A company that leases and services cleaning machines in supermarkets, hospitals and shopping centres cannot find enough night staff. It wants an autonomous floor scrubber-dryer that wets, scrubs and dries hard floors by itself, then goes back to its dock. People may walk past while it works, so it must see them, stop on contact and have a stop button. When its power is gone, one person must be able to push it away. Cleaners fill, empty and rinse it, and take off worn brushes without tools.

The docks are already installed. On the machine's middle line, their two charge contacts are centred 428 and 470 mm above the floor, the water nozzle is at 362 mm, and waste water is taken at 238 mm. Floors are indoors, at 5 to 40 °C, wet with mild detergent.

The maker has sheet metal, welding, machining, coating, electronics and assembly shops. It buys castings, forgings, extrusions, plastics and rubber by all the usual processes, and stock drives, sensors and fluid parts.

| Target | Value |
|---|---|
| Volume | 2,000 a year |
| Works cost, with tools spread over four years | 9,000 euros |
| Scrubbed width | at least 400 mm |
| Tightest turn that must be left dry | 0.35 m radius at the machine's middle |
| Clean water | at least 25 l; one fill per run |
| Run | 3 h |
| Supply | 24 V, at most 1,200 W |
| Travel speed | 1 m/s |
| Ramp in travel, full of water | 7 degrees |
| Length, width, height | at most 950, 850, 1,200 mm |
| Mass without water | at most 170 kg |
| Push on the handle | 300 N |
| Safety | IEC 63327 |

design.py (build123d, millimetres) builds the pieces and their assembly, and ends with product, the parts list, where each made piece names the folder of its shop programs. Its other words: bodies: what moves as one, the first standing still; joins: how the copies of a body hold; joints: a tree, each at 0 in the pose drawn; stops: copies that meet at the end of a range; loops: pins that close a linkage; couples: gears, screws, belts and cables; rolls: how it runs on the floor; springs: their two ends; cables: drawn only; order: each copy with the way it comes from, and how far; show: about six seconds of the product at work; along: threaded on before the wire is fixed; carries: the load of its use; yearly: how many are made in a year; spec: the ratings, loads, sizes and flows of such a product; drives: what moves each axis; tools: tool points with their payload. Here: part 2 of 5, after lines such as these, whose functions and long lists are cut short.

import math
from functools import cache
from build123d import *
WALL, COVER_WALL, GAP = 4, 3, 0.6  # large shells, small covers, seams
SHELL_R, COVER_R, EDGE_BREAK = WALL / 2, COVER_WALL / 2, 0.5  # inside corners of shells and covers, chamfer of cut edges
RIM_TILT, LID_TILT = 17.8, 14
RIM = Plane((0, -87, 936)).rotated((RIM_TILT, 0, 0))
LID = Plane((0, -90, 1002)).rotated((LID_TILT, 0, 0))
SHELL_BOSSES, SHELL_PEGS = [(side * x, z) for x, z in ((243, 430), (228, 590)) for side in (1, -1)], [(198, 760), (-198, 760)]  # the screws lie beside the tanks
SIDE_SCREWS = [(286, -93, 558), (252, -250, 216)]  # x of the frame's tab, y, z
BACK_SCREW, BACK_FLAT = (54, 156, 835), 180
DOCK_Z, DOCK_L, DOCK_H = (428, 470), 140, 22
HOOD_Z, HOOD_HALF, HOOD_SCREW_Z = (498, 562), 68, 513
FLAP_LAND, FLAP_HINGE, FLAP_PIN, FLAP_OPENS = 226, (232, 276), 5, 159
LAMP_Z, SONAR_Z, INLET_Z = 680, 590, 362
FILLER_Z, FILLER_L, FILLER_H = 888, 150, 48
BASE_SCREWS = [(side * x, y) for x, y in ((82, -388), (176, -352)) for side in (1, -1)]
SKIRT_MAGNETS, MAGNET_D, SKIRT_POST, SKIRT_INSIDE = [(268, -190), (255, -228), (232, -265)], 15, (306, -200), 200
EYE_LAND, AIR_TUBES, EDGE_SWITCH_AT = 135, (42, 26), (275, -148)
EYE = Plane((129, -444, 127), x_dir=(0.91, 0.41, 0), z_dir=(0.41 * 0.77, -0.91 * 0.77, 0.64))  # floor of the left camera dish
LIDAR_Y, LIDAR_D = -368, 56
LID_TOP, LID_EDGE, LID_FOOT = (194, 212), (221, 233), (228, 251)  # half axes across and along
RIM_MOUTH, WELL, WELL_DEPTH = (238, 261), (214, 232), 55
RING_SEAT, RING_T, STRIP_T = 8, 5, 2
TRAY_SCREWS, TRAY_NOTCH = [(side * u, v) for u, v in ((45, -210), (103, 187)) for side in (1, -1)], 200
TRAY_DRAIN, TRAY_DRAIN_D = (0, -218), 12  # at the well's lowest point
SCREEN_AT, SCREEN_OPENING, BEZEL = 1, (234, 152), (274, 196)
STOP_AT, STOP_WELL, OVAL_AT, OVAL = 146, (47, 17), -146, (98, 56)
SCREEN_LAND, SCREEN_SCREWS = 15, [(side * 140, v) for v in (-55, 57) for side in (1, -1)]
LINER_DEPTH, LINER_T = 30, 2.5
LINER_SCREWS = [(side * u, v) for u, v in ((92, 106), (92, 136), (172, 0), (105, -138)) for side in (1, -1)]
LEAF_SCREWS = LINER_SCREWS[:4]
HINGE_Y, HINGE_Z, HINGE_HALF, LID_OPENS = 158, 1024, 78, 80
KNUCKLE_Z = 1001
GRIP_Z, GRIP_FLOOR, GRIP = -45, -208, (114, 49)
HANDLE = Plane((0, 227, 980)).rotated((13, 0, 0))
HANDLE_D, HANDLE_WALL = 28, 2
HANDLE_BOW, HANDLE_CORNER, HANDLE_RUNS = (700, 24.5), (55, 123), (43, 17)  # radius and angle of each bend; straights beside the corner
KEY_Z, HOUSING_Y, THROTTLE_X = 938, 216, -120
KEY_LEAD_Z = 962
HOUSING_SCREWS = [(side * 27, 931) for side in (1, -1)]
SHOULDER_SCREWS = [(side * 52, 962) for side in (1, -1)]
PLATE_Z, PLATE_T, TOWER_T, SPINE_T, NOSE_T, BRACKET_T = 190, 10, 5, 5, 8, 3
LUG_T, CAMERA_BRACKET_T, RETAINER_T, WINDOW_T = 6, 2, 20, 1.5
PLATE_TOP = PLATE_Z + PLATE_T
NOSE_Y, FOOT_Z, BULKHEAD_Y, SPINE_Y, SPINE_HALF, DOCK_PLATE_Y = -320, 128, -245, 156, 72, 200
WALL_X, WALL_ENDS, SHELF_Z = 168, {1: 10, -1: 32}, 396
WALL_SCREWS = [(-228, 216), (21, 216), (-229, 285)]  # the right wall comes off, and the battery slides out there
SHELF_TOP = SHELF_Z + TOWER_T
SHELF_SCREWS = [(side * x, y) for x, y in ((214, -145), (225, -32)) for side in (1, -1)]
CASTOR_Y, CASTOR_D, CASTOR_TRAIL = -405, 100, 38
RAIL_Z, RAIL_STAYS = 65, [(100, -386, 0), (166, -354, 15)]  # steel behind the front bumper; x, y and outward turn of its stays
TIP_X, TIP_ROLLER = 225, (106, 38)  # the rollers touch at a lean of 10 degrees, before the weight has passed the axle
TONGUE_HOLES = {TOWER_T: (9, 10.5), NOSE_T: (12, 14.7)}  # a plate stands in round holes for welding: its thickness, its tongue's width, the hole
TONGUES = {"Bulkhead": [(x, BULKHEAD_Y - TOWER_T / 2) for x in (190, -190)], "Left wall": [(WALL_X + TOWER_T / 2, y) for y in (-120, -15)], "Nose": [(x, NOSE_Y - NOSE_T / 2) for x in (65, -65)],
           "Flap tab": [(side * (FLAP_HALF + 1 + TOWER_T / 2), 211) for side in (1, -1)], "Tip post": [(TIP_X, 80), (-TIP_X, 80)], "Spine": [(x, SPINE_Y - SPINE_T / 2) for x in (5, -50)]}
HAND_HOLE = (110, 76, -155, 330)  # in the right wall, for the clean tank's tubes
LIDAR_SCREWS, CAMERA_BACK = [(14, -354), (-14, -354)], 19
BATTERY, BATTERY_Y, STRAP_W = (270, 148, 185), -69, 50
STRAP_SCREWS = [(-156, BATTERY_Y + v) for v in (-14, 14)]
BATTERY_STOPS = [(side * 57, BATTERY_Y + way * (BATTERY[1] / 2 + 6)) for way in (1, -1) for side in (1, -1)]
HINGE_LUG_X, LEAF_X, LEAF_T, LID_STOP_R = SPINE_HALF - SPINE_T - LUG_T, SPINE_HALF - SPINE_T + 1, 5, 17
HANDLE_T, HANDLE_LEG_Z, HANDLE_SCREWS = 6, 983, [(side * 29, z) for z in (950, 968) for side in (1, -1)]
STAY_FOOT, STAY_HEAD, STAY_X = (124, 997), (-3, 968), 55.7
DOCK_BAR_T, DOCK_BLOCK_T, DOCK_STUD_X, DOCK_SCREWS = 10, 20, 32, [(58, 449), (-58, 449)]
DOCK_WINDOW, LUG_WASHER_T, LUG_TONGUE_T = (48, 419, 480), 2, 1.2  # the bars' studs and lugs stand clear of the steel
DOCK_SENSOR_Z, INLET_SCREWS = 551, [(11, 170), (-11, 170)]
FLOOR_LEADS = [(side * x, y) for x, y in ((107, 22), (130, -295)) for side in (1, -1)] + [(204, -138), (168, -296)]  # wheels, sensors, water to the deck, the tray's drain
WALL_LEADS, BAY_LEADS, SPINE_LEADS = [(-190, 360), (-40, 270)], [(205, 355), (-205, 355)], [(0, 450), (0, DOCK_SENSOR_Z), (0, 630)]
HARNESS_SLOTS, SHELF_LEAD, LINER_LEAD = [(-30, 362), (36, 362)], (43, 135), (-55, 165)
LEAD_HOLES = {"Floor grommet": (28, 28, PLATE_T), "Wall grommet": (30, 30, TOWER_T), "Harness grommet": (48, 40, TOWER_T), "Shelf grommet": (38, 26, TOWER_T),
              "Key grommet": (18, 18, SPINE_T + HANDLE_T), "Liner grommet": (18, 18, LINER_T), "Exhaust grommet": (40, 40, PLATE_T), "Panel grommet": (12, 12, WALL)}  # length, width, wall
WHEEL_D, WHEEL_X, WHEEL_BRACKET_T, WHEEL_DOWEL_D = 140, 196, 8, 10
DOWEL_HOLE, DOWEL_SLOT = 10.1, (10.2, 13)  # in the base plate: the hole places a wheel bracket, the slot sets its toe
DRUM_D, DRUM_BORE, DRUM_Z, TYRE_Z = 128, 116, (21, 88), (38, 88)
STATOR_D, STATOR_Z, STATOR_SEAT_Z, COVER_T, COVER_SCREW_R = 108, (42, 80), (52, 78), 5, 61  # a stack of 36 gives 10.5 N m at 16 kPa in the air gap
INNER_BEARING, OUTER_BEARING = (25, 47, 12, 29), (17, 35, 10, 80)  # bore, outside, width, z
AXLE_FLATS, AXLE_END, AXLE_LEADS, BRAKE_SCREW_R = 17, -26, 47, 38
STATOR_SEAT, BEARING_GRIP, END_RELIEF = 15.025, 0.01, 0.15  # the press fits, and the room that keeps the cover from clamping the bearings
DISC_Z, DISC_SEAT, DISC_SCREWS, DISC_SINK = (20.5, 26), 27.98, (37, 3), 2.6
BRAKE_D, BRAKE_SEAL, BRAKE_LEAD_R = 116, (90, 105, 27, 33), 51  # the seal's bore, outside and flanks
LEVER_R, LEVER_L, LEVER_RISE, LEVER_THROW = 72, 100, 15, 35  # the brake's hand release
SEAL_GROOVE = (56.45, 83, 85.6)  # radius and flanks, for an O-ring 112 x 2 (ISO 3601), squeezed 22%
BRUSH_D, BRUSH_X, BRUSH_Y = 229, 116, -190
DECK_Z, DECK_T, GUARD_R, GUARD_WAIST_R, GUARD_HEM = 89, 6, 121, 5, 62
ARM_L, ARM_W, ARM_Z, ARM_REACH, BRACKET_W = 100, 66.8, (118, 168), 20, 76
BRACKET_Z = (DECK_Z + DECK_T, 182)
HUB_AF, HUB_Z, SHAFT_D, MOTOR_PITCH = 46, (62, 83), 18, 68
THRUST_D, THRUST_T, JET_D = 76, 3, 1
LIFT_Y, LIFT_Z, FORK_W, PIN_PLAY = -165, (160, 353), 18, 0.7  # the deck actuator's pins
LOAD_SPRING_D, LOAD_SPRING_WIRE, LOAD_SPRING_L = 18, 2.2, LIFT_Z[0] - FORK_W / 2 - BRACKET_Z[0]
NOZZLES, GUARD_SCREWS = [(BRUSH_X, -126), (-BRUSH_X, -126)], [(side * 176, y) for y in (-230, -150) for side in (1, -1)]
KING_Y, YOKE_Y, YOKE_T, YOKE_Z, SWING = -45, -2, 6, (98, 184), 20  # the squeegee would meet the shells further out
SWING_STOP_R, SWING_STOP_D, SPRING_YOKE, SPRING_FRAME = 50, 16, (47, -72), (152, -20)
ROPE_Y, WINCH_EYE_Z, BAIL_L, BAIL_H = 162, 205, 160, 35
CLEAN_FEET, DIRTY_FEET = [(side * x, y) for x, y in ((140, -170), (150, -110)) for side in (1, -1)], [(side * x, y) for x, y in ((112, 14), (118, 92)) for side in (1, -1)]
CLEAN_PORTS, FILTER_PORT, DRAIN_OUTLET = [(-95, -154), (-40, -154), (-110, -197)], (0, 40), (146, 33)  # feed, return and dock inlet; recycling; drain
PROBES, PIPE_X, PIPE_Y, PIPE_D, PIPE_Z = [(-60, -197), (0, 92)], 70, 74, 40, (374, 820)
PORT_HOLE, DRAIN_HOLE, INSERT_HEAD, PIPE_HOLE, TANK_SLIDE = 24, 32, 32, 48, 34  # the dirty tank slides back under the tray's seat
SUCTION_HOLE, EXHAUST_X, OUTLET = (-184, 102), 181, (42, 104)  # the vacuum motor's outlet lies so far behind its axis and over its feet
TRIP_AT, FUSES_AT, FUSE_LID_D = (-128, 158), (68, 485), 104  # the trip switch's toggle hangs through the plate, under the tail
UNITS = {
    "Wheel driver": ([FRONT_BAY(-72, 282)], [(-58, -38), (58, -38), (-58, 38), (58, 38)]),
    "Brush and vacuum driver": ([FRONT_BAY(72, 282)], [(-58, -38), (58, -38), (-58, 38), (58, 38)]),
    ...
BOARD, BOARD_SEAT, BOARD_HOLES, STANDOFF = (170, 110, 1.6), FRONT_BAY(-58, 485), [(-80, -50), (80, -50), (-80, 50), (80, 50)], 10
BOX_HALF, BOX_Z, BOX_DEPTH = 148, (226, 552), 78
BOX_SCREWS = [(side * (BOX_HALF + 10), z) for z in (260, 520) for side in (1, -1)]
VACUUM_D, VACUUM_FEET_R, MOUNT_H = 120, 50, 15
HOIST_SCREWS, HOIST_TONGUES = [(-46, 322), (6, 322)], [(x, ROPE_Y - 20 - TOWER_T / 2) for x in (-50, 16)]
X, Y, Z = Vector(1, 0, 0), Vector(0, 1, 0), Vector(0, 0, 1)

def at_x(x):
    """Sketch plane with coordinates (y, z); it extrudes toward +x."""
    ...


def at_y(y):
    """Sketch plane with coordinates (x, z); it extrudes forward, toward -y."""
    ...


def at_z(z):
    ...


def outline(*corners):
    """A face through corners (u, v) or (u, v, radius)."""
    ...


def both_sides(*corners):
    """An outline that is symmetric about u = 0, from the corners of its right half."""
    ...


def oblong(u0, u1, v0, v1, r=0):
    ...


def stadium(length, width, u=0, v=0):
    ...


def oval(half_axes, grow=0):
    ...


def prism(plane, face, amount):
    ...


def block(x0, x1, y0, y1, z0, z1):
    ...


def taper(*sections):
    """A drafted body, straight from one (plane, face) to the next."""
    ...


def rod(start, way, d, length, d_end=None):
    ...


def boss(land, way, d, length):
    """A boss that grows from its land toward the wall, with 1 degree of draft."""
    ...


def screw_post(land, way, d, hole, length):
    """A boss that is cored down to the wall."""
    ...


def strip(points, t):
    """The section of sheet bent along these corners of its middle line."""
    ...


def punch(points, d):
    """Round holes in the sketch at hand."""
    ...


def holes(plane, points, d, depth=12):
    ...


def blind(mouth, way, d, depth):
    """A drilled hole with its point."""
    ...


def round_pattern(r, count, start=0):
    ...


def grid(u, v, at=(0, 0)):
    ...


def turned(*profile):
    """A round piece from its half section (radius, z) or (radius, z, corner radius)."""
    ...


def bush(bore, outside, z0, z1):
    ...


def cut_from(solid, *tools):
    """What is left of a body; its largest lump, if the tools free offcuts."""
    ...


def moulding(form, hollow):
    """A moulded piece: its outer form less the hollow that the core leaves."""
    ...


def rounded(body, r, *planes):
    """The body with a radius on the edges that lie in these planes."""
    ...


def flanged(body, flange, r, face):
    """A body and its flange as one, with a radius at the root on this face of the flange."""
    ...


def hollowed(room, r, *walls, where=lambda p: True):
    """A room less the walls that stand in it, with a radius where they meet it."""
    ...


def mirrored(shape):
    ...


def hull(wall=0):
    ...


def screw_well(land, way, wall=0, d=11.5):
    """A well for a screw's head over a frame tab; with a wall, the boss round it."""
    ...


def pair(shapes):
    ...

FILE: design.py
def make_tray_drain():
    """z = 0 is the tray's floor."""
    with BuildPart() as part:
        add([rod((0, 0, 0), -Z, TRAY_DRAIN_D, COVER_WALL), rod((0, 0, -COVER_WALL), -Z, 16, 20), rod((0, 0, -16), X, 9, 26)])
        add([rod((0, 0, 0), -Z, 8, 20), rod((0, 0, -16), X, 7, 26)], mode=Mode.SUBTRACT)
    return part.part


def make_light_ring():
    with BuildPart() as part:
        with BuildSketch():
            add(oval(RIM_MOUTH, -0.5))
            add(oval(LID_FOOT, 1), mode=Mode.SUBTRACT)
            add(oblong(-HINGE_HALF - 10, HINGE_HALF + 10, 0, 300), mode=Mode.SUBTRACT)
        extrude(amount=RING_T)
    return part.part


def in_lid(plane):
    """A plane of the product as the lid sees it."""
    return Plane(LID.location.inverse() * plane.location)


def lid_body(wall=0):
    foot = in_lid(RIM.offset(-RING_SEAT + 1 - wall))
    edge, top = at_z(-14 - wall * 0.7), at_z(-wall)
    crown = taper((foot, oval(LID_FOOT, -wall)), (edge, oval(LID_EDGE, -wall)), (top, oval(LID_TOP, -wall / 4)))
    crown = rounded(crown, wall, edge, top) if wall else crown
    side = outline((80, KNUCKLE_Z - 3 * wall), (181 - wall / 6, KNUCKLE_Z - 3 * wall), (173 - wall, 1029 - wall / 3, 8 - wall), (162 - wall / 2, 1040 - wall, 12), (112, 1050 - wall), (80, 1040 - wall))
    cheeks = prism(at_y(300), both_sides((HINGE_HALF + 1 - wall, -70), (HINGE_HALF - 0.4 - wall, 10)), 200)
    knuckle = (prism(in_lid(at_x(-100)), side, 200) & cheeks).solid()
    return crown.fuse(knuckle.fillet(COVER_R, knuckle.edges().filter_by(lambda e: abs(e.center().X) > 1 and LID.from_local_coords(e.center()).Z > KNUCKLE_Z)) if wall else knuckle)


@cache
def lid_form():
    length, width = BEZEL
    bezel = taper((at_z(-1), oblong(-length / 2 - 1, length / 2 + 1, SCREEN_AT - width / 2 - 1, SCREEN_AT + width / 2 + 1, 21)), (at_z(3), oblong(-length / 2 + 4, length / 2 - 4, SCREEN_AT - width / 2 + 4, SCREEN_AT + width / 2 - 4, 16)))
    well = rounded(boss((0, STOP_AT, -STOP_WELL[1]), Z, STOP_WELL[0], 30), COVER_R, at_z(-STOP_WELL[1]))
    seat = rounded(prism(at_z(-WINDOW_T), stadium(OVAL[0] + 2 * GAP, OVAL[1] + 2 * GAP, 0, OVAL_AT), 5), WINDOW_T / 2, at_z(-WINDOW_T))
    return cut_from(lid_body().fuse(bezel), seat, well)


@cache
def lid_hollow():
    length, width = SCREEN_OPENING
    posts = [(u, v, -SCREEN_LAND) for u, v in SCREEN_SCREWS] + [(u, v, -LINER_DEPTH) for u, v in LINER_SCREWS]
    floor = -STOP_WELL[1] - COVER_WALL
    room = hollowed(lid_body(COVER_WALL), COVER_R, rounded(boss((0, STOP_AT, floor), Z, STOP_WELL[0] + 5, 30), COVER_R + COVER_WALL, at_z(floor)))
    room = cut_from(room, *[screw_post(p, Z, 8, 3.3, -p[2]) for p in posts])
    openings = [prism(at_z(-6), oblong(-length / 2, length / 2, SCREEN_AT - width / 2, SCREEN_AT + width / 2, 4), 12), rod((0, STOP_AT, -30), Z, 22.4, 20),
                rounded(prism(at_z(-6), oblong(-length / 2 - 12, length / 2 + 12, SCREEN_AT - width / 2 - 12, SCREEN_AT + width / 2 + 12, 8), 6), COVER_R, at_z(0)),
                prism(at_z(-6), stadium(OVAL[0] - 14, OVAL[1] - 14, 0, OVAL_AT), 10)]
    return room.fuse(*openings)


def grip_body(grow=0, wall=0):
    shape = lambda g: both_sides((GRIP[0] / 2 - 6 + g, GRIP_Z - GRIP[1] / 2 - g, 20 + g), (GRIP[0] / 2 + g, GRIP_Z + GRIP[1] / 2 + g, 11 + g))
    floor = at_y(GRIP_FLOOR - wall)
    return rounded(taper((floor, shape(grow - wall - 3)), (floor.offset(110), shape(grow - wall + 6))), COVER_R + 2 - wall, floor)


def make_lid():
    with BuildPart() as part:
        add(moulding(lid_form(), lid_hollow()))
        add(grip_body(0.1), mode=Mode.SUBTRACT)
        add(holes(in_lid(at_x(0)), [(HINGE_Y, HINGE_Z)], 8.2, 100), mode=Mode.SUBTRACT)
    return part.part


@cache
def lid_grip_hollow():
    return grip_body(wall=2), cut_from(block(-100, 100, -400, -150, -160, 40), lid_body())


def make_lid_grip():
    return moulding(grip_body(), lid_grip_hollow())


def make_oval_window():
    with BuildPart() as part:
        with BuildSketch():
            SlotOverall(*OVAL)
        extrude(amount=WINDOW_T)
    return part.part


# ================================================================ handle
def handle_path():
    """The tube's middle line in the plane HANDLE, from the left tip to the right."""
    (bow_r, bow), (corner_r, corner), (run, tip) = HANDLE_BOW, HANDLE_CORNER, HANDLE_RUNS
    with BuildLine() as line:
        middle = CenterArc((0, -bow_r), bow_r, 90 - bow / 2, bow)
        straight = PolarLine(middle @ 0, run, -bow / 2)
        bend = JernArc(straight @ 1, straight % 1, corner_r, -corner)
        end = PolarLine(bend @ 1, tip, direction=bend % 1)
        mirror([straight, bend, end], about=Plane.YZ)
    return line.wire(), end @ 1, end % 1


def throttle_seat():
    """Under the tube, in the plane HANDLE."""
    r = HANDLE_BOW[0]
    y = math.sqrt(r * r - THROTTLE_X ** 2)
    return Plane((THROTTLE_X, y - r, -HANDLE_D / 2), x_dir=(-y, THROTTLE_X, 0), z_dir=-Z)


def make_handle():
    path, tip, way = handle_path()
    with BuildPart() as part:
        with BuildSketch(Plane(tip, z_dir=way)):
            Circle(HANDLE_D / 2)
            Circle(HANDLE_D / 2 - HANDLE_WALL, mode=Mode.SUBTRACT)
        sweep(path=path)
        add(holes(throttle_seat(), [(0, 0)], 3.3, 4), mode=Mode.SUBTRACT)
    return part.part


def make_throttle():
    """The thumb lever for driving by hand, on a saddle; z = 0 is the tube's underside."""
    with BuildPart() as part:
        add([block(-13, 13, -10, 10, -3, 6), turned((0, 6), (17, 6), (17, 12), (19, 12), (19, 31, 2), (15, 31), (15, 35, 2), (0, 35)),
             block(17, 27, -4, 4, 19, 25), prism(at_y(15), oblong(24, 35, 10, 34, 3), 14)])
        add([rod((-20, 0, -HANDLE_D / 2), X, HANDLE_D + 0.3, 40), rod((0, 0, -1), Z, 4.5, 8), rod((0, 0, 4), Z, 9, 40)], mode=Mode.SUBTRACT)
    return part.part


def housing_body(wall=0):
    shape = lambda g, lift: both_sides((46 - g, 914 + g + lift, 18 - g), (65 - g, 948, 30), (82 - g * 1.4, 972 + lift), (82 - g * 1.4, 994 + wall))
    return taper((at_y(150 - wall), shape(wall, 0)), (at_y(HOUSING_Y - wall), shape(wall + 3, 0.5)))


@cache
def handle_housing_form():
    notch = prism(at_x(-100), outline((140, HANDLE_LEG_Z - 0.5), (204, HANDLE_LEG_Z - 0.5), (207, 963, 4), (260, 962), (260, 1000), (140, 1000)), 200)
    return cut_from(housing_body(), notch, *[screw_well((x, SPINE_Y + HANDLE_T, z), Y, d=8.5) for x, z in HOUSING_SCREWS])


@cache
def handle_housing_hollow():
    lands = [(x, SPINE_Y + HANDLE_T, z) for x, z in HOUSING_SCREWS]
    wells = [screw_well(p, Y, 1.8, 8.5) for p in lands]
    room = cut_from(rounded(housing_body(2.5), COVER_R, at_y(HOUSING_Y - 2.5)).fuse(hull(-GAP)), *wells)
    return room.fuse(rod((0, HOUSING_Y - 5, KEY_Z), Y, 22.4, 10), *[rod(Vector(p) - Y, Y, 4.5, 6) for p in lands])


def make_handle_housing():
    return moulding(handle_housing_form(), handle_housing_hollow())


def make_tube_plug():
    return turned((0, -12), (HANDLE_D / 2 - HANDLE_WALL - 0.5, -12), (HANDLE_D / 2 - HANDLE_WALL + 0.4, -10), (HANDLE_D / 2 - HANDLE_WALL + 0.4, 0), (HANDLE_D / 2, 0), (HANDLE_D / 2, 11, 10), (0, 11))


def make_grommet(name):
    """Its flange lies on z = 0, and its barb behind the wall."""
    length, width, t = LEAD_HOLES[name]
    hole = lambda grow: stadium(length + grow, width + grow)
    with BuildPart() as part:
        add([prism(at_z(0), hole(5), 1.5), prism(at_z(-t), hole(0.4), t), taper((at_z(-t - 2), hole(-1)), (at_z(-t), hole(1.6)))])
        add(prism(at_z(-t - 2), hole(-4), t + 4), mode=Mode.SUBTRACT)
    return part.part


def make_handle_bracket():
    edge = lambda x: HANDLE.from_local_coords((x, math.sqrt(HANDLE_BOW[0] ** 2 - x * x) - HANDLE_BOW[0], 0))
    butt = [(x, edge(x).Y - math.sqrt((HANDLE_D / 2) ** 2 - (HANDLE_LEG_Z - edge(x).Z) ** 2) - 0.15) for x in (-78, 0, 78)]
    with BuildPart() as part:
        with BuildSketch(at_x(-40)):
            add(strip([(SPINE_Y + HANDLE_T / 2, 918), (SPINE_Y + HANDLE_T / 2, HANDLE_LEG_Z + HANDLE_T / 2), (180, HANDLE_LEG_Z + HANDLE_T / 2)], HANDLE_T))
        extrude(amount=80)
        with BuildSketch(at_z(HANDLE_LEG_Z)):
            with BuildLine():
                ThreePointArc(*butt)
                Polyline(butt[2], (70, 200), (70, 174), (-70, 174), (-70, 200), butt[0])
            make_face()
        extrude(amount=HANDLE_T)
        add(holes(at_y(SPINE_Y), HANDLE_SCREWS, 6, 7) + holes(at_y(SPINE_Y), HOUSING_SCREWS, 4, 7) + holes(at_y(SPINE_Y), [(0, KEY_LEAD_Z)], LEAD_HOLES["Key grommet"][0], 7), mode=Mode.SUBTRACT)
    return part.part


def make_lid_liner():
    with BuildPart() as part:
        with BuildSketch():
            add(oval(LID_EDGE, -9))
            Rectangle(500, 384, mode=Mode.INTERSECT)
            punch(LINER_SCREWS, 4.8)
            punch([(0, STOP_AT)], 56)
            punch([LINER_LEAD], LEAD_HOLES["Liner grommet"][0])
        extrude(amount=LINER_T)
    return part.part


def lid_point(y, z):
    """A point of the product's side view, as the lid sees it."""
    return tuple(LID.to_local_coords(Vector(0, y, z)))[1:]


def lid_stop():
    """Where the pin that stops the open lid stands in the hinge lug."""
    return HINGE_Y - LID_STOP_R * math.cos(math.radians(LID_TILT)), HINGE_Z - LID_STOP_R * math.sin(math.radians(LID_TILT))


def make_left_leaf():
    """Steel from the gas spring's pin to the pivot, so that neither spring nor stop loads the lid's plastic."""
    top, middle, head, (v, w) = -LINER_DEPTH - LINER_T, LEAF_X + LEAF_T / 2, lid_point(*STAY_HEAD), lid_point(HINGE_Y, HINGE_Z)
    high, low, track = top - 12, top - 32, CenterArc((v, w), LID_STOP_R, 178, LID_OPENS + 0.65)
    with BuildPart() as part:
        with BuildSketch(at_y(146)):
            add(strip([(102, top - LEAF_T / 2), (middle, top - LEAF_T / 2), (middle, low)], LEAF_T))
        extrude(amount=50)
        with BuildSketch(at_x(LEAF_X)):
            add(outline((head[0] - 9, high, 6), (192, high, 10), (210, -19, 8), (231, -19, 8), (v + 11, -35, 12), (v + 11, low + 3, 6), (v - 2, low + 3), (v - 2, w - LID_STOP_R),
                        (v - 12, w - 12), (v - LID_STOP_R, w - 1), (v - LID_STOP_R - 5, w - 2), (205, low, 10), (head[0] - 9, low, 6)))
            SlotArc(track, 8.8, mode=Mode.SUBTRACT)
            punch([head], 5)
            punch([(v, w)], 8.1)
        extrude(amount=LEAF_T)
        add(holes(at_z(top), LEAF_SCREWS[::2], 4.8), mode=Mode.SUBTRACT)
    return part.part


def make_right_leaf():
    with BuildPart() as part:
        add(mirrored(make_left_leaf()))
    return part.part


def make_screen_gasket():
    with BuildPart() as part:
        with BuildSketch():
            RectangleRounded(SCREEN_OPENING[0] + 16, SCREEN_OPENING[1] + 16, 6)
            RectangleRounded(SCREEN_OPENING[0] + 2, SCREEN_OPENING[1] + 2, 4, mode=Mode.SUBTRACT)
        extrude(amount=1.5)
    return part.part


# ================================================================ chassis
def unit_screws(name):
    seats, pattern = UNITS[name]
    return [seat.shift_origin(seat.from_local_coords(p)) for seat in seats for p in pattern]


def unit_holes(*names):
    return [rod(p.origin + p.z_dir, -p.z_dir, 4, PLATE_T + 2) for name in names for p in unit_screws(name)]


def wheel_bracket_screws(side):
    return grid(30, 60, (side * (WHEEL_X + 36), 0))


def wheel_dowels(side):
    return [(side * (WHEEL_X + 36), y) for y in (42, -42)]


def tongues(points, t, z0, z1, along_y=False):
    u, v = (TONGUE_HOLES[t][0] / 2, t / 2)[::-1 if along_y else 1]
    return [block(x - u, x + u, y - v, y + v, z0, z1) for x, y in points]


def vacuum_feet():
    return [(PIPE_X + u, PIPE_Y + v) for u, v in round_pattern(VACUUM_FEET_R, 3)]


def both(point):
    return [point, (-point[0], *point[1:])]


def make_base_plate():
    with BuildPart() as part:
        with BuildSketch(at_z(PLATE_Z)):
            add(both_sides((0, -426, 200), (110, -403, 60), (200, -336, 100), (264, -246, 100), (290, -170, 100), (299, -95, 100), (292, 0, 100), (255, 85, 100), (180, 165, 100), (60, FLAP_LAND, 10)))
            add([oblong(254, 320, -170, -78, 6), oblong(-48, 48, -284, -144, 8)], mode=Mode.SUBTRACT)  # drain groove, deck arms
            punch(both((BRUSH_X, BRUSH_Y)), 98)
            punch([(0, LIDAR_Y)], LIDAR_D + 10)
            punch([SUCTION_HOLE], 60)
            punch([(0, ROPE_Y), *FLOOR_LEADS], LEAD_HOLES["Floor grommet"][0])
            add(stadium(14, 24, *TRIP_AT), mode=Mode.SUBTRACT)
            punch([(0, KING_Y)], 20.2)
            punch([(0, KING_Y - SWING_STOP_R)], SWING_STOP_D + 0.2)
            punch([(EXHAUST_X, PIPE_Y + OUTLET[0])], LEAD_HOLES["Exhaust grommet"][0])
            punch(BASE_SCREWS, 14)  # driver holes
            punch(TONGUES["Bulkhead"] + TONGUES["Left wall"] + TONGUES["Flap tab"] + HOIST_TONGUES, TONGUE_HOLES[TOWER_T][1])
            punch(TONGUES["Nose"] + TONGUES["Tip post"], TONGUE_HOLES[NOSE_T][1])
            punch(both(wheel_dowels(1)[0]), DOWEL_HOLE)
            add([stadium(*DOWEL_SLOT, *p) for p in both(wheel_dowels(1)[1])], mode=Mode.SUBTRACT)
            punch([p for side in (1, -1) for p in wheel_bracket_screws(side)], 9)
            punch([*STRAP_SCREWS, *BATTERY_STOPS, *both(SPRING_FRAME)], 6)
            punch(vacuum_feet(), 5.5)
        extrude(amount=PLATE_T)
        add(unit_holes("Pump", "Drain valve", "Drain spout", "Dock relay", "Trip switch", "Charge socket", "Speaker"), mode=Mode.SUBTRACT)
    return part.part

def castor_screws():
    return grid(80, 60, (0, CASTOR_Y))


def make_nose():
    with BuildPart() as part:
        with BuildSketch(at_x(-90)):
            add(strip([(NOSE_Y - NOSE_T / 2, PLATE_Z), (NOSE_Y - NOSE_T / 2, FOOT_Z + NOSE_T / 2), (-345, FOOT_Z + NOSE_T / 2)], NOSE_T))
        extrude(amount=180)
        with BuildSketch(at_z(FOOT_Z)):
            add(both_sides((58, -450, 10), (58, -400, 6), (92, -400, 8), (188, -362, 8), (188, -339, 6)))
        extrude(amount=NOSE_T)
        add(tongues(TONGUES["Nose"], NOSE_T, PLATE_Z, PLATE_TOP - 2))
        foot = at_z(FOOT_Z)
        add(holes(foot, castor_screws(), 8) + holes(foot, BASE_SCREWS, 5) + holes(foot, LIDAR_SCREWS, 4.5) + unit_holes("RFID reader"), mode=Mode.SUBTRACT)
    return part.part


def make_bumper_rail():
    """It stands 2 behind the base cover's hem, and takes a knock on the front bumper; the castor swings between the two."""
    face = outline((56, -497, 4), (128, -485, 200), (196, -448, 200), (250, -385, 200), (267, -350, 5), (246, -340, 5), (230, -372, 150), (180, -428, 150), (120, -461, 150), (56, -478, 4))
    with BuildPart() as part:
        add(plate(at_z(RAIL_Z), face, NOSE_T))
        add(unit_holes("Drop sensor")[:2], mode=Mode.SUBTRACT)
    return part.part


def make_rail_stay():
    top = RAIL_Z + NOSE_T
    return plate(at_x(-NOSE_T / 2), outline((12, FOOT_Z), (-12, FOOT_Z), (-24, 101, 10), (-92, 84, 6), (-92, top), (-44, top), (12, 100, 12)), NOSE_T)


def make_tip_post():
    (y, z), (_, tongue), half = TIP_ROLLER, TONGUES["Tip post"][0], TONGUE_HOLES[NOSE_T][0] / 2
    head = [(tongue + u, v) for u, v in ((half, PLATE_Z), (half, PLATE_TOP - 2), (-half, PLATE_TOP - 2), (-half, PLATE_Z))]
    return plate(at_x(-NOSE_T / 2), outline((62, PLATE_Z), (y - 12, z - 12, 10), (y + 12, z - 12, 10), (104, PLATE_Z), *head), NOSE_T, ([TIP_ROLLER], 6))


def make_tip_roller():
    return turned((4.1, 1), (20, 1, 3), (20, 19, 3), (4.1, 19))


def side_wall(side, openings, feet=()):
    with BuildPart() as part:
        with BuildSketch(at_y(WALL_ENDS[side])):
            add(strip([(side * (WALL_X + TOWER_T / 2), PLATE_TOP), (side * (WALL_X + TOWER_T / 2), SHELF_Z - TOWER_T / 2), (side * (WALL_X + 67), SHELF_Z - TOWER_T / 2)], TOWER_T))
        extrude(amount=WALL_ENDS[side] - BULKHEAD_Y)
        for foot in tongues(feet, TOWER_T, PLATE_Z + 2, PLATE_TOP, along_y=True):
            add(foot)
        add(holes(at_z(SHELF_Z), SHELF_SCREWS, 5, 6) + openings, mode=Mode.SUBTRACT)
    return part.part


def make_left_wall():
    tongue = block(WALL_X - 1, WALL_X + 9, BATTERY_Y - STRAP_W / 2 - 1, BATTERY_Y + STRAP_W / 2 + 1, PLATE_Z, PLATE_TOP + BRACKET_T + 0.4)  # the battery strap hooks in here
    return side_wall(1, unit_holes("Pump", "Feed valve", "Hose union") + holes(at_x(WALL_X), WALL_LEADS, LEAD_HOLES["Wall grommet"][0]) + [tongue], TONGUES["Left wall"])


def make_right_wall():
    relief = block(-WALL_X - 9, -WALL_X + 1, -50, 40, PLATE_Z, PLATE_TOP + 6)  # it slides off over the wheel bracket's screws
    return side_wall(-1, holes(at_x(-WALL_X), WALL_SCREWS, 5.5) + [relief, prism(at_x(-WALL_X - 9), stadium(*HAND_HOLE), 10)])


def tray_seat_plane():
    return RIM.offset(-WELL_DEPTH - COVER_WALL)


def make_bulkhead():
    seat, middle = tray_seat_plane().offset(-TOWER_T / 2), BULKHEAD_Y - TOWER_T / 2
    corner_z = seat.origin.Z + (middle - seat.origin.Y) * math.tan(math.radians(RIM_TILT))
    lip = seat.from_local_coords((0, TRAY_SCREWS[0][1] - 12))
    with BuildPart() as part:
        with BuildSketch(at_y(BULKHEAD_Y)):
            add(both_sides((238, PLATE_TOP), (238, 240, 20), (254, 270, 20), (254, 440, 100), (236, 620, 100), (207, 772, 10), (110, 790, 10)))
        extrude(amount=TOWER_T)
        with BuildSketch(at_x(-65)):
            add(strip([(middle, 780), (middle, corner_z), (lip.Y, lip.Z)], TOWER_T))
        extrude(amount=130)
        add(tongues(TONGUES["Bulkhead"], TOWER_T, PLATE_Z + 2, PLATE_TOP))
        add(prism(tray_seat_plane().offset(1), oblong(-11, 30, TRAY_DRAIN[1] - 20, TRAY_DRAIN[1] + 11, 5), -7), mode=Mode.SUBTRACT)  # way for the tray's drain
        front = at_y(BULKHEAD_Y)
        add(holes(front, SHELL_BOSSES, 4.8, 6) + holes(front, SHELL_PEGS, 9, 6) + holes(front, BOX_SCREWS, 4, 6) + holes(BOARD_SEAT, BOARD_HOLES, 3, 6) + holes(tray_seat_plane(), TRAY_SCREWS[:2], 5, 6), mode=Mode.SUBTRACT)
        add([prism(front.offset(-1), stadium(*LEAD_HOLES["Harness grommet"][:2], *p), 7) for p in HARNESS_SLOTS] + holes(front, BAY_LEADS, LEAD_HOLES["Wall grommet"][0], 6), mode=Mode.SUBTRACT)
        add(unit_holes("Wheel driver", "Brush and vacuum driver", "Converter", "Contactor", "Fuse block", "Computer", "Router", "Bumper switch"), mode=Mode.SUBTRACT)
    return part.part


def plate(plane, face, t, *hole_sets):
    """A flat piece with sets of holes (points, diameter)."""
    with BuildPart() as part:
        with BuildSketch(plane):
            add(face)
            for points, d in hole_sets:
                punch(points, d)
        extrude(amount=t)
    return part.part


def make_frame_tab():
    """Its tapped hole lies on the x axis."""
    foot = PLATE_TOP - SIDE_SCREWS[1][2]
    return plate(at_x(-TOWER_T / 2), both_sides((11, foot), (11, 11, 5)), TOWER_T, ([(0, 0)], 5))


def make_skirt_post():
    """It takes a knock on the side bumper."""
    x = SKIRT_POST[0]
    return plate(at_y(TOWER_T / 2), outline((212, PLATE_Z), (212, 128, 15), (x - 22, 68, 8), (x, 68, 3), (x - 0.6, 96, 5), (238, 140, 10), (238, PLATE_Z)), TOWER_T)


def footed(piece, feet, along_y=False):
    """An upright with its tongues for the base plate."""
    with BuildPart() as part:
        add([piece, *tongues(feet, TOWER_T, PLATE_Z + 2, PLATE_TOP, along_y)])
    return part.part


def make_flap_tab():
    y, z = FLAP_HINGE
    face = outline((201, PLATE_TOP), (222, PLATE_TOP), (y + 6, 256, 20), (y + 6, z + 7, 6), (y - 8, z + 7, 6), (213, 262, 20), (213, 220, 12))
    return footed(plate(at_x(-TOWER_T / 2), face, TOWER_T, ([FLAP_HINGE], FLAP_PIN)), [(0, TONGUES["Flap tab"][0][1])], along_y=True)


def make_hoist_post():
    return footed(plate(at_y(ROPE_Y - 20), oblong(-62, 22, PLATE_TOP, SHELF_Z), TOWER_T, (HOIST_SCREWS, 5.5), ([(-30, 248)], 40)), HOIST_TONGUES)


def make_actuator_lug():
    z = LIFT_Z[1]
    return plate(at_x(-LUG_T / 2), outline((BULKHEAD_Y, z - 66), (BULKHEAD_Y + 9, z - 66, 3), (BULKHEAD_Y + 17, z - 8, 5), (LIFT_Y + 10, z - 8, 7), (LIFT_Y + 10, z + 12, 8), (BULKHEAD_Y, z + 38)), LUG_T, ([(LIFT_Y, z)], 8.2))


def make_wheel_bracket():
    t = WHEEL_BRACKET_T
    with BuildPart() as part:
        with BuildSketch(at_y(55)):
            add(strip([(WHEEL_X - t / 2, 22), (WHEEL_X - t / 2, PLATE_Z - t / 2), (WHEEL_X + 66, PLATE_Z - t / 2)], t))
        extrude(amount=110)
        with BuildSketch(at_x(WHEEL_X - t - 1)):
            add(both_sides((55, 22, 45), (55, 200)))
        extrude(amount=80, mode=Mode.INTERSECT)
        with BuildSketch(at_x(WHEEL_X - t)):
            with Locations((0, WHEEL_D / 2)):
                Circle(10.15)
                Rectangle(AXLE_FLATS + 0.3, 30, mode=Mode.INTERSECT)
        extrude(amount=t, mode=Mode.SUBTRACT)
        add(holes(wheel_plane(1), round_pattern(BRAKE_SCREW_R, 3, 90), 5.5) + holes(at_z(PLATE_Z), wheel_bracket_screws(1), 8), mode=Mode.SUBTRACT)
        add(holes(wheel_plane(1), [(0, BRAKE_LEAD_R)], 9) + holes(at_z(PLATE_Z), wheel_dowels(1), WHEEL_DOWEL_D), mode=Mode.SUBTRACT)
    return part.part


def make_shelf():
    tab_x, tab_y, tab_z = SIDE_SCREWS[0]
    t, middle = TOWER_T, SHELF_Z + TOWER_T / 2
    with BuildPart() as part:
        with BuildSketch(at_z(SHELF_Z)):
            add(both_sides((205, BULKHEAD_Y + 1, 8), (236, -150, 20), (236, 0, 60), (205, 100, 60), (130, 178, 10)))
            punch(SHELF_SCREWS, 5.8)
            punch(CLEAN_FEET + DIRTY_FEET, 9)
            punch([*CLEAN_PORTS, PROBES[0]], 28)
            add(stadium(*LEAD_HOLES["Shelf grommet"][:2], *SHELF_LEAD), mode=Mode.SUBTRACT)
            add([stadium(d + 6, d + 6 + TANK_SLIDE, x, y - TANK_SLIDE / 2) for (x, y), d in ((FILTER_PORT, PORT_HOLE), (PROBES[1], PORT_HOLE), (DRAIN_OUTLET, DRAIN_HOLE))], mode=Mode.SUBTRACT)
            add([stadium(PIPE_HOLE + 10, PIPE_HOLE + 10 + TANK_SLIDE, x, y - TANK_SLIDE / 2) for x, y in both((PIPE_X, PIPE_Y))], mode=Mode.SUBTRACT)
            punch(INLET_SCREWS, 5.5)
            punch(TONGUES["Spine"], TONGUE_HOLES[SPINE_T][1])
        extrude(amount=t)
        for side in (1, -1):  # posts for the side screws
            with BuildSketch(at_y(-92)):
                add(strip([(side * 225, middle), (side * (tab_x - t / 2), middle), (side * (tab_x - t / 2), 500)], t))
            extrude(amount=32)
            with BuildSketch(at_x(side * (tab_x - t / 2) - t / 2)):
                add(outline((-124, 490), (-92, 490), (tab_y + 12, 510), (tab_y + 12, tab_z + 12, 6), (-124, tab_z + 12, 6)))
                punch([(tab_y, tab_z)], 5)
            extrude(amount=t)
        with BuildSketch(at_x(-80)):  # plate for the docking parts
            add(strip([(176, middle), (DOCK_PLATE_Y - t / 2, middle), (DOCK_PLATE_Y - t / 2, 414)], t))
        extrude(amount=160)
        with BuildSketch(at_y(DOCK_PLATE_Y)):
            add(both_sides((80, 412), (80, 568, 10), (24, 600, 20), (24, LAMP_Z + 14, 8)))
            add(oblong(-DOCK_WINDOW[0], *DOCK_WINDOW, 6), mode=Mode.SUBTRACT)
            punch(DOCK_SCREWS, 5)
            punch(both((11, DOCK_SENSOR_Z)), 4.5)
            punch([(0, HOOD_SCREW_Z)], 4)
            punch([(0, DOCK_SENSOR_Z)], 10)
            punch([(0, LAMP_Z), (0, SONAR_Z)], 8.4)
        extrude(amount=t)
    return part.part


def make_spine():
    x, y = SPINE_HALF - SPINE_T / 2, SPINE_Y - SPINE_T / 2
    with BuildPart() as part:
        with BuildSketch(at_z(SHELF_TOP)):
            add(strip([(-x, SPINE_Y - 22), (-x, y), (x, y), (x, SPINE_Y - 22)], SPINE_T))
        extrude(amount=HANDLE_LEG_Z - 6 - SHELF_TOP)
        add(tongues(TONGUES["Spine"], SPINE_T, SHELF_Z + 1, SHELF_TOP))
        back = at_y(SPINE_Y)
        add(holes(back, HANDLE_SCREWS, 6.6, 6) + holes(back, SHOULDER_SCREWS + both(BACK_SCREW[::2]), 5, 6) + holes(back, HOUSING_SCREWS, 6.6, 6), mode=Mode.SUBTRACT)
        add(holes(back, [(0, KEY_LEAD_Z)], LEAD_HOLES["Key grommet"][0], 6) + holes(back, [(0, FILLER_Z), *SPINE_LEADS], LEAD_HOLES["Wall grommet"][0], 6), mode=Mode.SUBTRACT)
    return part.part


def make_tray_seat():
    """The rim tray, screwed to it and to the bulkhead's lip, braces the spine against a push on the handle."""
    reach = (SPINE_Y - 22 - tray_seat_plane().offset(-SPINE_T).origin.Y) / math.cos(math.radians(RIM_TILT)) - 0.02
    return plate(at_z(-SPINE_T), both_sides((78, 187), (90, 178), (114, 178, 5), (114, 196, 5), (84, reach)), SPINE_T, (TRAY_SCREWS[2:], 5))


def make_hinge_lug():
    y, z = HINGE_Y, HINGE_Z
    face = outline((123, 956, 3), (144, 956), (144, 982, 4), (137, 989, 4), (137, 1002, 3), (y + 7, z - 7, 6), (y + 7, z + 7, 6), (130, z + 7, 12), (STAY_FOOT[0] - 8, STAY_FOOT[1] - 6, 8), (123, 978, 8))
    return plate(at_x(0), face, LUG_T, ([(y, z)], 6), ([STAY_FOOT], 5), ([lid_stop()], 8.1))


def make_battery_strap():
    x, top, foot = BATTERY[0] / 2 + 2.5, PLATE_TOP + BATTERY[2] + 3.5, PLATE_TOP + BRACKET_T / 2
    with BuildPart() as part:
        with BuildSketch(at_y(BATTERY_Y + STRAP_W / 2)):
            add(strip([(-164, foot), (-x, foot), (-x, top), (x, top), (x, foot), (WALL_X + TOWER_T + 1, foot)], BRACKET_T))
        extrude(amount=STRAP_W)
        add(holes(at_z(PLATE_TOP), STRAP_SCREWS, 6.6), mode=Mode.SUBTRACT)
    return part.part


def make_battery_pad():
    return plate(at_z(0), oblong(-120, 120, -24, 24, 4), 3)


def box_body(wall=0):
    shape = lambda g: oblong(-BOX_HALF + g, BOX_HALF - g, BOX_Z[0] + g, BOX_Z[1] - g, 14 - g)
    seat = at_y(BULKHEAD_Y - TOWER_T)
    top = seat.offset(BOX_DEPTH - wall)
    return rounded(taper((seat.offset(-wall), shape(wall)), (top, shape(wall + 3))), COVER_R + 2.5 - wall, top)


@cache
def electronics_cover_form():
    seat = at_y(BULKHEAD_Y - TOWER_T)
    return flanged(box_body(), prism(seat, oblong(-BOX_HALF - 18, BOX_HALF + 18, BOX_Z[0] - 4, BOX_Z[1] + 4, 12), 2.5), COVER_R, seat.offset(2.5))


@cache
def electronics_cover_hollow():
    notch = lambda x0, x1, z: taper(*[(at_y(BULKHEAD_Y - TOWER_T - depth), oblong(x0 + g, x1 - g, z - 8, z + 8)) for depth, g in ((-1, 0), (22, 2))])  # for leads
    fuses = holes(at_y(BULKHEAD_Y - TOWER_T - BOX_DEPTH), [FUSES_AT], FUSE_LID_D, 4)
    return box_body(2.5), holes(at_y(BULKHEAD_Y), BOX_SCREWS, 4.8) + [notch(25, 70, BOX_Z[1]), notch(-12, 12, BOX_Z[0])] + fuses


def make_electronics_cover():
    return moulding(electronics_cover_form(), electronics_cover_hollow())


def make_fuse_lid():
    r = FUSE_LID_D / 2
    return turned((0, 0), (r - 2, 0), (r - 2, -5), (r - 0.5, -5), (r + 0.8, -2.5), (r + 0.2, -2.5), (r + 0.2, 0), (r + 4, 0), (r + 4, 2), (0, 2))


def dock_bar_blank():
    return plate(at_z(0), oblong(-DOCK_L / 2, DOCK_L / 2, -DOCK_H / 2, DOCK_H / 2, 5), DOCK_BAR_T)


def make_dock_bar():
    with BuildPart() as part:
        add(dock_bar_blank())
        add([blind((x, 0, 0), Z, 4, 8.2) for x in (DOCK_STUD_X, -DOCK_STUD_X)], mode=Mode.SUBTRACT)
    return part.part


def make_bar_lug():
    with BuildPart() as part:
        add([bush(4.3, 8.4, 0, LUG_TONGUE_T), block(3, 9, -3, 3, 0, LUG_TONGUE_T), rod((8, 0, 3.2), X, 6.2, 8)])
    return part.part


def make_dock_insulator():
    studs = [(x, z) for z in DOCK_Z for x in (DOCK_STUD_X, -DOCK_STUD_X)]
    return plate(at_y(DOCK_PLATE_Y + DOCK_BLOCK_T), oblong(-68, 68, DOCK_Z[0] - 14, DOCK_Z[1] + 14, 8), DOCK_BLOCK_T, (studs, 7.2), (DOCK_SCREWS, 5.5))


def make_camera_bracket():
    """In the camera's plane, but set upright: u across, the sketch square to it."""
    t, tilt = CAMERA_BRACKET_T, math.acos(EYE.z_dir.Z)
    up, level = Vector(math.cos(tilt), math.sin(tilt)), EYE_LAND - EYE.origin.Z - t / 2
    back = Vector(math.sin(tilt), -math.cos(tilt)) * (CAMERA_BACK + t / 2)
    knee = back + up * ((level - back.Y) / up.Y)
    with BuildPart() as part:
        with BuildSketch(at_x(-26)):
            add(strip([tuple(back - up * 9)[:2], tuple(knee)[:2], (52, level)], t))
        extrude(amount=52)
        add(holes(at_z(level), [(-16, 45), (16, 45)], 4.8, 3) + holes(Plane((0, back.X, back.Y), x_dir=X, z_dir=(0, -up.Y, up.X)), [(-18, 0), (18, 0)], 3.4, 3), mode=Mode.SUBTRACT)
    return part.part


def make_control_board():
    with BuildPart() as part:
        with BuildSketch():
            Rectangle(*BOARD[:2])
            punch(BOARD_HOLES, 3.2)
        extrude(amount=BOARD[2])
    return part.part


# ================================================================ wheel drive: a hub motor on a fixed axle
def wheel_plane(side):
    return Plane((side * WHEEL_X, 0, WHEEL_D / 2), x_dir=Y * side, z_dir=X * side)


def axle_profile():
    (d1, _, w1, z1), (d2, _, w2, z2) = INNER_BEARING, OUTER_BEARING
    seat, (s0, s1) = STATOR_SEAT, STATOR_SEAT_Z
    return [(9, AXLE_END), (10, AXLE_END + 1), (10, 0), (d1 / 2 - 0.5, 0), (d1 / 2, 0.5), (d1 / 2, z1 + w1), (15, z1 + w1), (15, 42.5), (18, 42.5), (18, s0), (seat, s0),
            (seat, s1 - 1), (seat - 1, s1), (10.5, s1), (10.5, z2 - END_RELIEF), (d2 / 2, z2 - END_RELIEF), (d2 / 2, z2 + w2 - 1), (d2 / 2 - 0.5, z2 + w2 - 0.5)]


def make_axle():
    with BuildPart() as part:
        add(turned((0, AXLE_END), *axle_profile(), (0, axle_profile()[-1][1])))
        add(pair([block(AXLE_FLATS / 2, 14, -12, 12, AXLE_END - 1, 0)]), mode=Mode.SUBTRACT)
        add([blind((0, 0, AXLE_END), Z, 9, 77), rod((0, 0, AXLE_LEADS), Y, 7, 20)], mode=Mode.SUBTRACT)  # way for the leads
    return part.part


def drum_profiles():
    """Outside and bore, from the inner end outward."""
    (z0, z1), (_, seat, width, z), track, face = DRUM_Z, INNER_BEARING, BRAKE_SEAL[0] / 2, BRAKE_SEAL[3] + 1
    outside = [(27.5, z0), (DISC_SEAT, z0 + 0.5), (DISC_SEAT, DISC_Z[1]), (track - 0.5, DISC_Z[1]), (track, DISC_Z[1] + 0.5), (track, face), (DRUM_D / 2 - 1, face), (DRUM_D / 2, face + 1), (DRUM_D / 2, z1)]
    bore = [(20.5, z0), (20, z0 + 0.5), (20, z), (seat / 2 - BEARING_GRIP, z), (seat / 2 - BEARING_GRIP, z + width - 0.5), (seat / 2 + 0.5, z + width), (DRUM_BORE / 2, z + width), (DRUM_BORE / 2, z1 - 0.5), (DRUM_BORE / 2 + 0.5, z1)]
    return outside, bore


def make_drum():
    outside, bore = drum_profiles()
    with BuildPart() as part:
        add(turned(*outside, *reversed(bore)))
        add([blind((u, v, DRUM_Z[1]), -Z, 3, 9) for u, v in round_pattern(COVER_SCREW_R, 8)], mode=Mode.SUBTRACT)
        add([blind((u, v, DISC_Z[1]), Z, 4, 8) for u, v in round_pattern(*DISC_SCREWS)], mode=Mode.SUBTRACT)
    return part.part


def wheel_cover_profiles():
    (_, seat, width, z), face, top, rim = OUTER_BEARING, DRUM_Z[1], DRUM_Z[1] + COVER_T, DRUM_D / 2 + 1
    outside = [(23, z), (23, z + 1), (DRUM_BORE / 2 - 0.53, z + 1), (DRUM_BORE / 2 - 0.03, z + 1.5), (DRUM_BORE / 2 - 0.03, face),
               (rim - EDGE_BREAK, face), (rim, face + EDGE_BREAK), (rim, top - EDGE_BREAK), (rim - EDGE_BREAK, top)]
    bore = [(seat / 2 + 0.5, z), (seat / 2 - BEARING_GRIP, z + 0.5), (seat / 2 - BEARING_GRIP, z + width), (14, z + width), (14, z + width + 1), (0, z + width + 1)]
    return outside, bore


def make_wheel_cover():
    outside, bore = wheel_cover_profiles()
    with BuildPart() as part:
        add(turned(*outside, (0, outside[-1][1]), *reversed(bore)))
        add(holes(at_z(DRUM_Z[1]), round_pattern(COVER_SCREW_R, 8), 3.4) + [bush(2 * SEAL_GROOVE[0], DRUM_BORE + 1, *SEAL_GROOVE[1:])], mode=Mode.SUBTRACT)
    return part.part


def tyre_form():
    (z0, z1), r = TYRE_Z, WHEEL_D / 2
    return turned((0, z0), (r - 0.4, z0, 3), (r, (z0 + z1) / 2), (r - 0.4, z1, 3), (0, z1))


def make_tyre():
    """Bonded to the blasted and primed drum as it is moulded."""
    return moulding(tyre_form(), rod((0, 0, 0), Z, DRUM_D, 100))


def make_stator():
    """Laminated star with its windings on a hub."""
    (z0, z1), (s0, s1) = STATOR_Z, STATOR_SEAT_Z
    with BuildPart() as part:
        add(turned((15, s0), (24, s0), (30, 60), (36, 60), (36, z0, 2), (50, z0, 2), (50, z0 + 1), (STATOR_D / 2, z0 + 1), (STATOR_D / 2, z1 - 1), (50, z1 - 1), (50, z1, 0.5), (36, z1, 2), (36, 68), (30, 68), (24, s1 - 2), (15, s1 - 2)))
        with Locations((0, 0, (z0 + z1) / 2)):
            with PolarLocations(STATOR_D / 2, 27):
                Box(7, 2, z1 - z0, mode=Mode.SUBTRACT)
    return part.part


def make_rotor():
    return bush(STATOR_D + 1, DRUM_BORE - 0.06, STATOR_Z[0] + 1, STATOR_Z[1] - 1)


def make_brake_coil():
    """Magnet, springs, armature and friction disc in one closed housing, with the air gap set by their maker."""
    (bore, outside, z0, z1), r, floor = BRAKE_SEAL, BRAKE_D / 2, DISC_Z[0] - 1
    with BuildPart() as part:
        add(turned((13, 0), (r, 0), (r, z1), (outside / 2, z1), (outside / 2, z0), (bore / 2 + 1, z0), (bore / 2 + 1, floor), (13, floor)))
        add([prism(at_z(0), oblong(-12, 12, r - 8, LEVER_R + 12, 6), floor), rod((0, BRAKE_LEAD_R, 0), -Z, 8, 12)])  # bearing of the lever, gland
        add([rod((u, v, 0), Z, 5, 12) for u, v in round_pattern(BRAKE_SCREW_R, 3, 90)] + [rod((0, LEVER_R, 6), Z, 10.1, 20), rod((0, LEVER_R, 3.9), Z, 13.2, 2.2)], mode=Mode.SUBTRACT)
    return part.part


def make_brake_lever():
    """Pushed down, its cam lifts the armature and latches: the machine can then be pushed without power."""
    z = DISC_Z[0] - 0.8
    with BuildPart() as part:
        with BuildSketch(at_z(z)):
            Circle(9)
            add(oblong(0, LEVER_L, -6, 6, 5))
        extrude(amount=4)
        add([rod((0, 0, 6), Z, 10, z - 6), rod((0, 0, 4), Z, 13, 2)])
    return part.part


def make_brake_disc():  # the friction disc floats on its splines, so the wheel's end play leaves the air gap alone; they aren't drawn
    with BuildPart() as part:
        add(bush(56, BRAKE_SEAL[0] - 2, *DISC_Z))
        add(holes(at_z(DISC_Z[0]), round_pattern(*DISC_SCREWS), 4.5) + holes(at_z(DISC_Z[0]), round_pattern(*DISC_SCREWS), 8.4, DISC_SINK), mode=Mode.SUBTRACT)
    return part.part


def make_cover_seal():
    with BuildPart() as part:
        Torus(57, 1)
    return part.part


def make_lead_seal():
    """It shuts the axle's bore round the motor's cable."""
    return turned((2.9, -2), (6, -2), (6, 0), (4.9, 0), (4.9, 9), (4.3, 10), (2.9, 10))


def make_encoder_ring():
    return bush(54, 68, 41, 45)


def make_encoder_reader():
    with BuildPart() as part:
        add([block(18.5, 33, -8, 8, 45.6, 50), block(18.5, 23.5, -8, 8, 50, 52)])
    return part.part


def make_bearing_ring(bearing, inner):
    bore, outside, width, _ = bearing
    split = bore + 0.32 * (outside - bore)
    return bush(bore, split, 0, width) if inner else bush(split + 0.1, outside, 0, width)


def make_shaft_seal(bore, outside, z0, z1):
    r, R, t = bore / 2, outside / 2, 1.5
    return turned((r, z0), (R, z0), (R, z1), (R - t, z1), (R - t, z0 + t), (r + t, z0 + t), (r + t, z1 - t), (r, z1 - t))


def make_castor_plate():
    with BuildPart() as part:
        with BuildSketch():
            RectangleRounded(100, 85, 7.5)
            punch(grid(80, 60), 9)
        extrude(amount=-3)
        add(turned((0, -3), (29, -3), (23, -7.5), (6, -7.5), (6, -15.7), (9, -15.7), (6, -18.7), (0, -18.7)))
    return part.part


def make_castor_fork():
    axle = CASTOR_D / 2 - FOOT_Z
    with BuildPart() as part:
        with BuildSketch(at_y(80)):
            add(strip([(-23.25, -100), (-23.25, -14.25), (23.25, -14.25), (23.25, -100)], 2.5))
        extrude(amount=160)
        with BuildSketch(at_x(-30)):
            add(outline((-32, -12), (-32, -30), (CASTOR_TRAIL - 6, axle - 16, 10), (CASTOR_TRAIL + 16, axle - 8, 10), (32, -12)))
        extrude(amount=60, mode=Mode.INTERSECT)
        add([rod((0, 0, -13), Z, 64, 5.3, 58), rod((-31, CASTOR_TRAIL, axle), X, 10, 62)])
        add(rod((0, 0, -20), Z, 12.2, 20), mode=Mode.SUBTRACT)
    return part.part


def make_castor_wheel():
    r = CASTOR_D / 2
    return turned((5.1, -21.8), (11, -21.8), (11, -7), (33, -7), (38, -16), (r, -16, 6), (r, 16, 6), (38, 16), (33, 7), (11, 7), (11, 21.8), (5.1, 21.8))


# ================================================================ parallel arms of both lifts
def make_arm_bracket():
    """Its back lies on y = 0, and its pins at y = ARM_REACH."""
    x = (BRACKET_W - BRACKET_T) / 2
    with BuildPart() as part:
        with BuildSketch(at_z(BRACKET_Z[0])):
            add(strip([(-x, ARM_REACH + 13), (-x, BRACKET_T / 2), (x, BRACKET_T / 2), (x, ARM_REACH + 13)], BRACKET_T))
        extrude(amount=BRACKET_Z[1] - BRACKET_Z[0])
        add(holes(at_x(0), [(ARM_REACH, z) for z in ARM_Z], 8.1, 50), mode=Mode.SUBTRACT)
    return part.part


def make_lift_arm():
    x = (ARM_W - BRACKET_T) / 2
    with BuildPart() as part:
        with BuildSketch(at_y(ARM_L - 16)):
            add(strip([(-x, 0), (-x, 13.5), (x, 13.5), (x, 0)], BRACKET_T))
        extrude(amount=ARM_L - 32)
        for side in (1, -1):
            with BuildSketch(at_x(side * x - BRACKET_T / 2)):
                add(outline((-11, -11, 9), (ARM_L + 11, -11, 9), (ARM_L + 11, 8, 9), (-11, 8, 9)))
                punch([(0, 0), (ARM_L, 0)], 10)
            extrude(amount=BRACKET_T)
    return part.part


def pin_profile(grip):
    """A headed pin for an E-clip DIN 6799 7; z = 0 lies under its head."""
    r, clip = 3.97, -grip - PIN_PLAY
    return [(r - 0.5, clip - 3.8), (r, clip - 3.3), (r, clip - 0.95), (3.5, clip - 0.95), (3.5, clip), (r, clip), (r, 0), (6, 0), (6, 2), (5.5, 2.5)]


def pivot_pin(grip):
    return turned((0, pin_profile(grip)[0][1]), *pin_profile(grip), (0, 2.5))


def make_arm_pin():
    return pivot_pin(BRACKET_W)


def make_fork_pin():
    return pivot_pin(FORK_W)


def make_clip():
    with BuildPart() as part:
        with BuildSketch():
            Circle(7)
            Circle(3.5, mode=Mode.SUBTRACT)
            add(outline((0, -2.9), (8, -4.2), (8, 4.2), (0, 2.9)), mode=Mode.SUBTRACT)
        extrude(amount=0.9)
    return part.part


def make_flanged_bush(bore, outside, length, flange, t):
    return turned((bore / 2, t), (flange / 2, t), (flange / 2, 0), (outside / 2, 0), (outside / 2, t - length), (bore / 2, t - length))


# ================================================================ brush deck
def brush_motor_screws():
    return [p for side in (1, -1) for p in grid(MOTOR_PITCH, MOTOR_PITCH, (side * BRUSH_X, BRUSH_Y))]


def make_deck_plate():
    face = both_sides((50, -243, 8), (70, -272, 10), (205, -272, 40), (205, -110, 40), (60, -110, 10), (40, -140, 8))
    return plate(at_z(DECK_Z), face, DECK_T, (both((BRUSH_X, BRUSH_Y)), 50.4), (brush_motor_screws(), 6), (NOZZLES, 10), (GUARD_SCREWS, 4), ([(0, LIFT_Y)], 8))

def make_deck_lug():
    """Raised, the deck hangs from the head of the slot. On the floor the actuator's fork goes on down, and presses the spring in the window."""
    y0, foot, z, half = NOSE_Y + 2 * ARM_REACH + ARM_L, BRACKET_Z[0], LIFT_Z[0], LOAD_SPRING_D / 2 + 0.4
    with BuildPart() as part:
        with BuildSketch(at_x(-LUG_T / 2)):
            add(outline((y0, foot), (LIFT_Y + 17, foot), (LIFT_Y + 17, z + 12, 10), (y0, z + 12)))
            add([stadium(8.2, 28.2, LIFT_Y, z - 10), Pos(LIFT_Y, foot) * both_sides((half, -1), (half, LOAD_SPRING_L), (4, LOAD_SPRING_L + 6))], mode=Mode.SUBTRACT)
        extrude(amount=LUG_T)
    return part.part


def make_load_spring():
    """46 N as fitted and 108 N at the stroke's end: with the deck's 133 N, the brushes bear up to 24 kg. It is 31 long when the fork bottoms, and solid at 26."""
    return bush(LOAD_SPRING_D - 2 * LOAD_SPRING_WIRE, LOAD_SPRING_D, 0, LOAD_SPRING_L)


def make_set_screw(d, length):
    with BuildPart() as part:
        add(turned((0, -length), (0.35 * d, -length), (d / 2, 0.15 * d - length), (d / 2, -0.6), (d / 2 - 0.6, 0), (0, 0)))
        add(hexagon(d / 2, -d / 2, 0), mode=Mode.SUBTRACT)
    return part.part


def guard_body(wall=0):
    cups = [rod((side * BRUSH_X, BRUSH_Y, GUARD_HEM - wall), Z, 2 * (GUARD_R - wall) + 1, DECK_Z - GUARD_HEM, 2 * (GUARD_R - wall) - 1) for side in (1, -1)]
    body = cups[0].fuse(cups[1]).solid()
    return rounded(rounded(body, GUARD_WAIST_R + wall, at_x(0)), COVER_R + 2.5 - wall, at_z(DECK_Z - wall))


@cache
def splash_guard_hollow():
    top = at_z(DECK_Z)
    return guard_body(2.5), holes(top, both((BRUSH_X, BRUSH_Y)), 112) + holes(top, NOZZLES, 13) + holes(top, GUARD_SCREWS, 4.8)


def make_splash_guard():
    return moulding(guard_body(), splash_guard_hollow())


def make_brush_motor():
    z = DECK_Z + DECK_T
    with BuildPart() as part:
        with BuildSketch(at_z(z)):
            RectangleRounded(88, 88, 8)
            punch(grid(MOTOR_PITCH, MOTOR_PITCH), 6.6)
        extrude(amount=8)
        add(turned((0, z - 4), (25, z - 4), (25, z), (40, z), (40, z + 66), (42, z + 66), (42, z + 74), (39, z + 74), (39, z + 180), (40, z + 180), (40, z + 200, 6), (0, z + 200)))
        add(socket((0, 0, z + 200), Z))
        add(rod((0, 0, z - 5), Z, SHAFT_D + 0.1, 45), mode=Mode.SUBTRACT)
    return part.part


def make_brush_shaft():
    collar = HUB_Z[1] + THRUST_T
    with BuildPart() as part:
        add([rod((0, 0, HUB_Z[0] + 0.5), Z, SHAFT_D - 0.03, 72), bush(SHAFT_D - 1, 24, collar, collar + 4), block(6, 11.5, -2.99, 2.99, HUB_Z[0] + 3, HUB_Z[1])])
        add(rod((0, 0, HUB_Z[0]), Z, 6, 18), mode=Mode.SUBTRACT)
    return part.part


def make_brush_hub():
    z0, z1 = HUB_Z
    with BuildPart() as part:
        with BuildSketch(at_z(z0)):
            RegularPolygon(HUB_AF / 2, 6, major_radius=False)
        extrude(amount=z1 - z0)
        add(turned((0, z0), (22.5, z0), (27, z0 + 4.5), (27, z1), (0, z1)), mode=Mode.INTERSECT)  # lead-in for the brush
        add([bush(42, 60, z0 + 12, z0 + 16), rod((0, 0, z0), Z, SHAFT_D, 30), block(0, 11.8, -3, 3, z0, z1)], mode=Mode.SUBTRACT)
    return part.part


def make_thrust_plate():
    """Clamped between the hub and the shaft's collar, it presses on the brush's back."""
    with BuildPart() as part:
        with BuildSketch(at_z(HUB_Z[1])):
            Circle(THRUST_D / 2)
            Circle(SHAFT_D / 2 + 0.15, mode=Mode.SUBTRACT)
            add(oblong(0, 12, -3.2, 3.2), mode=Mode.SUBTRACT)
        extrude(amount=THRUST_T)
    return part.part
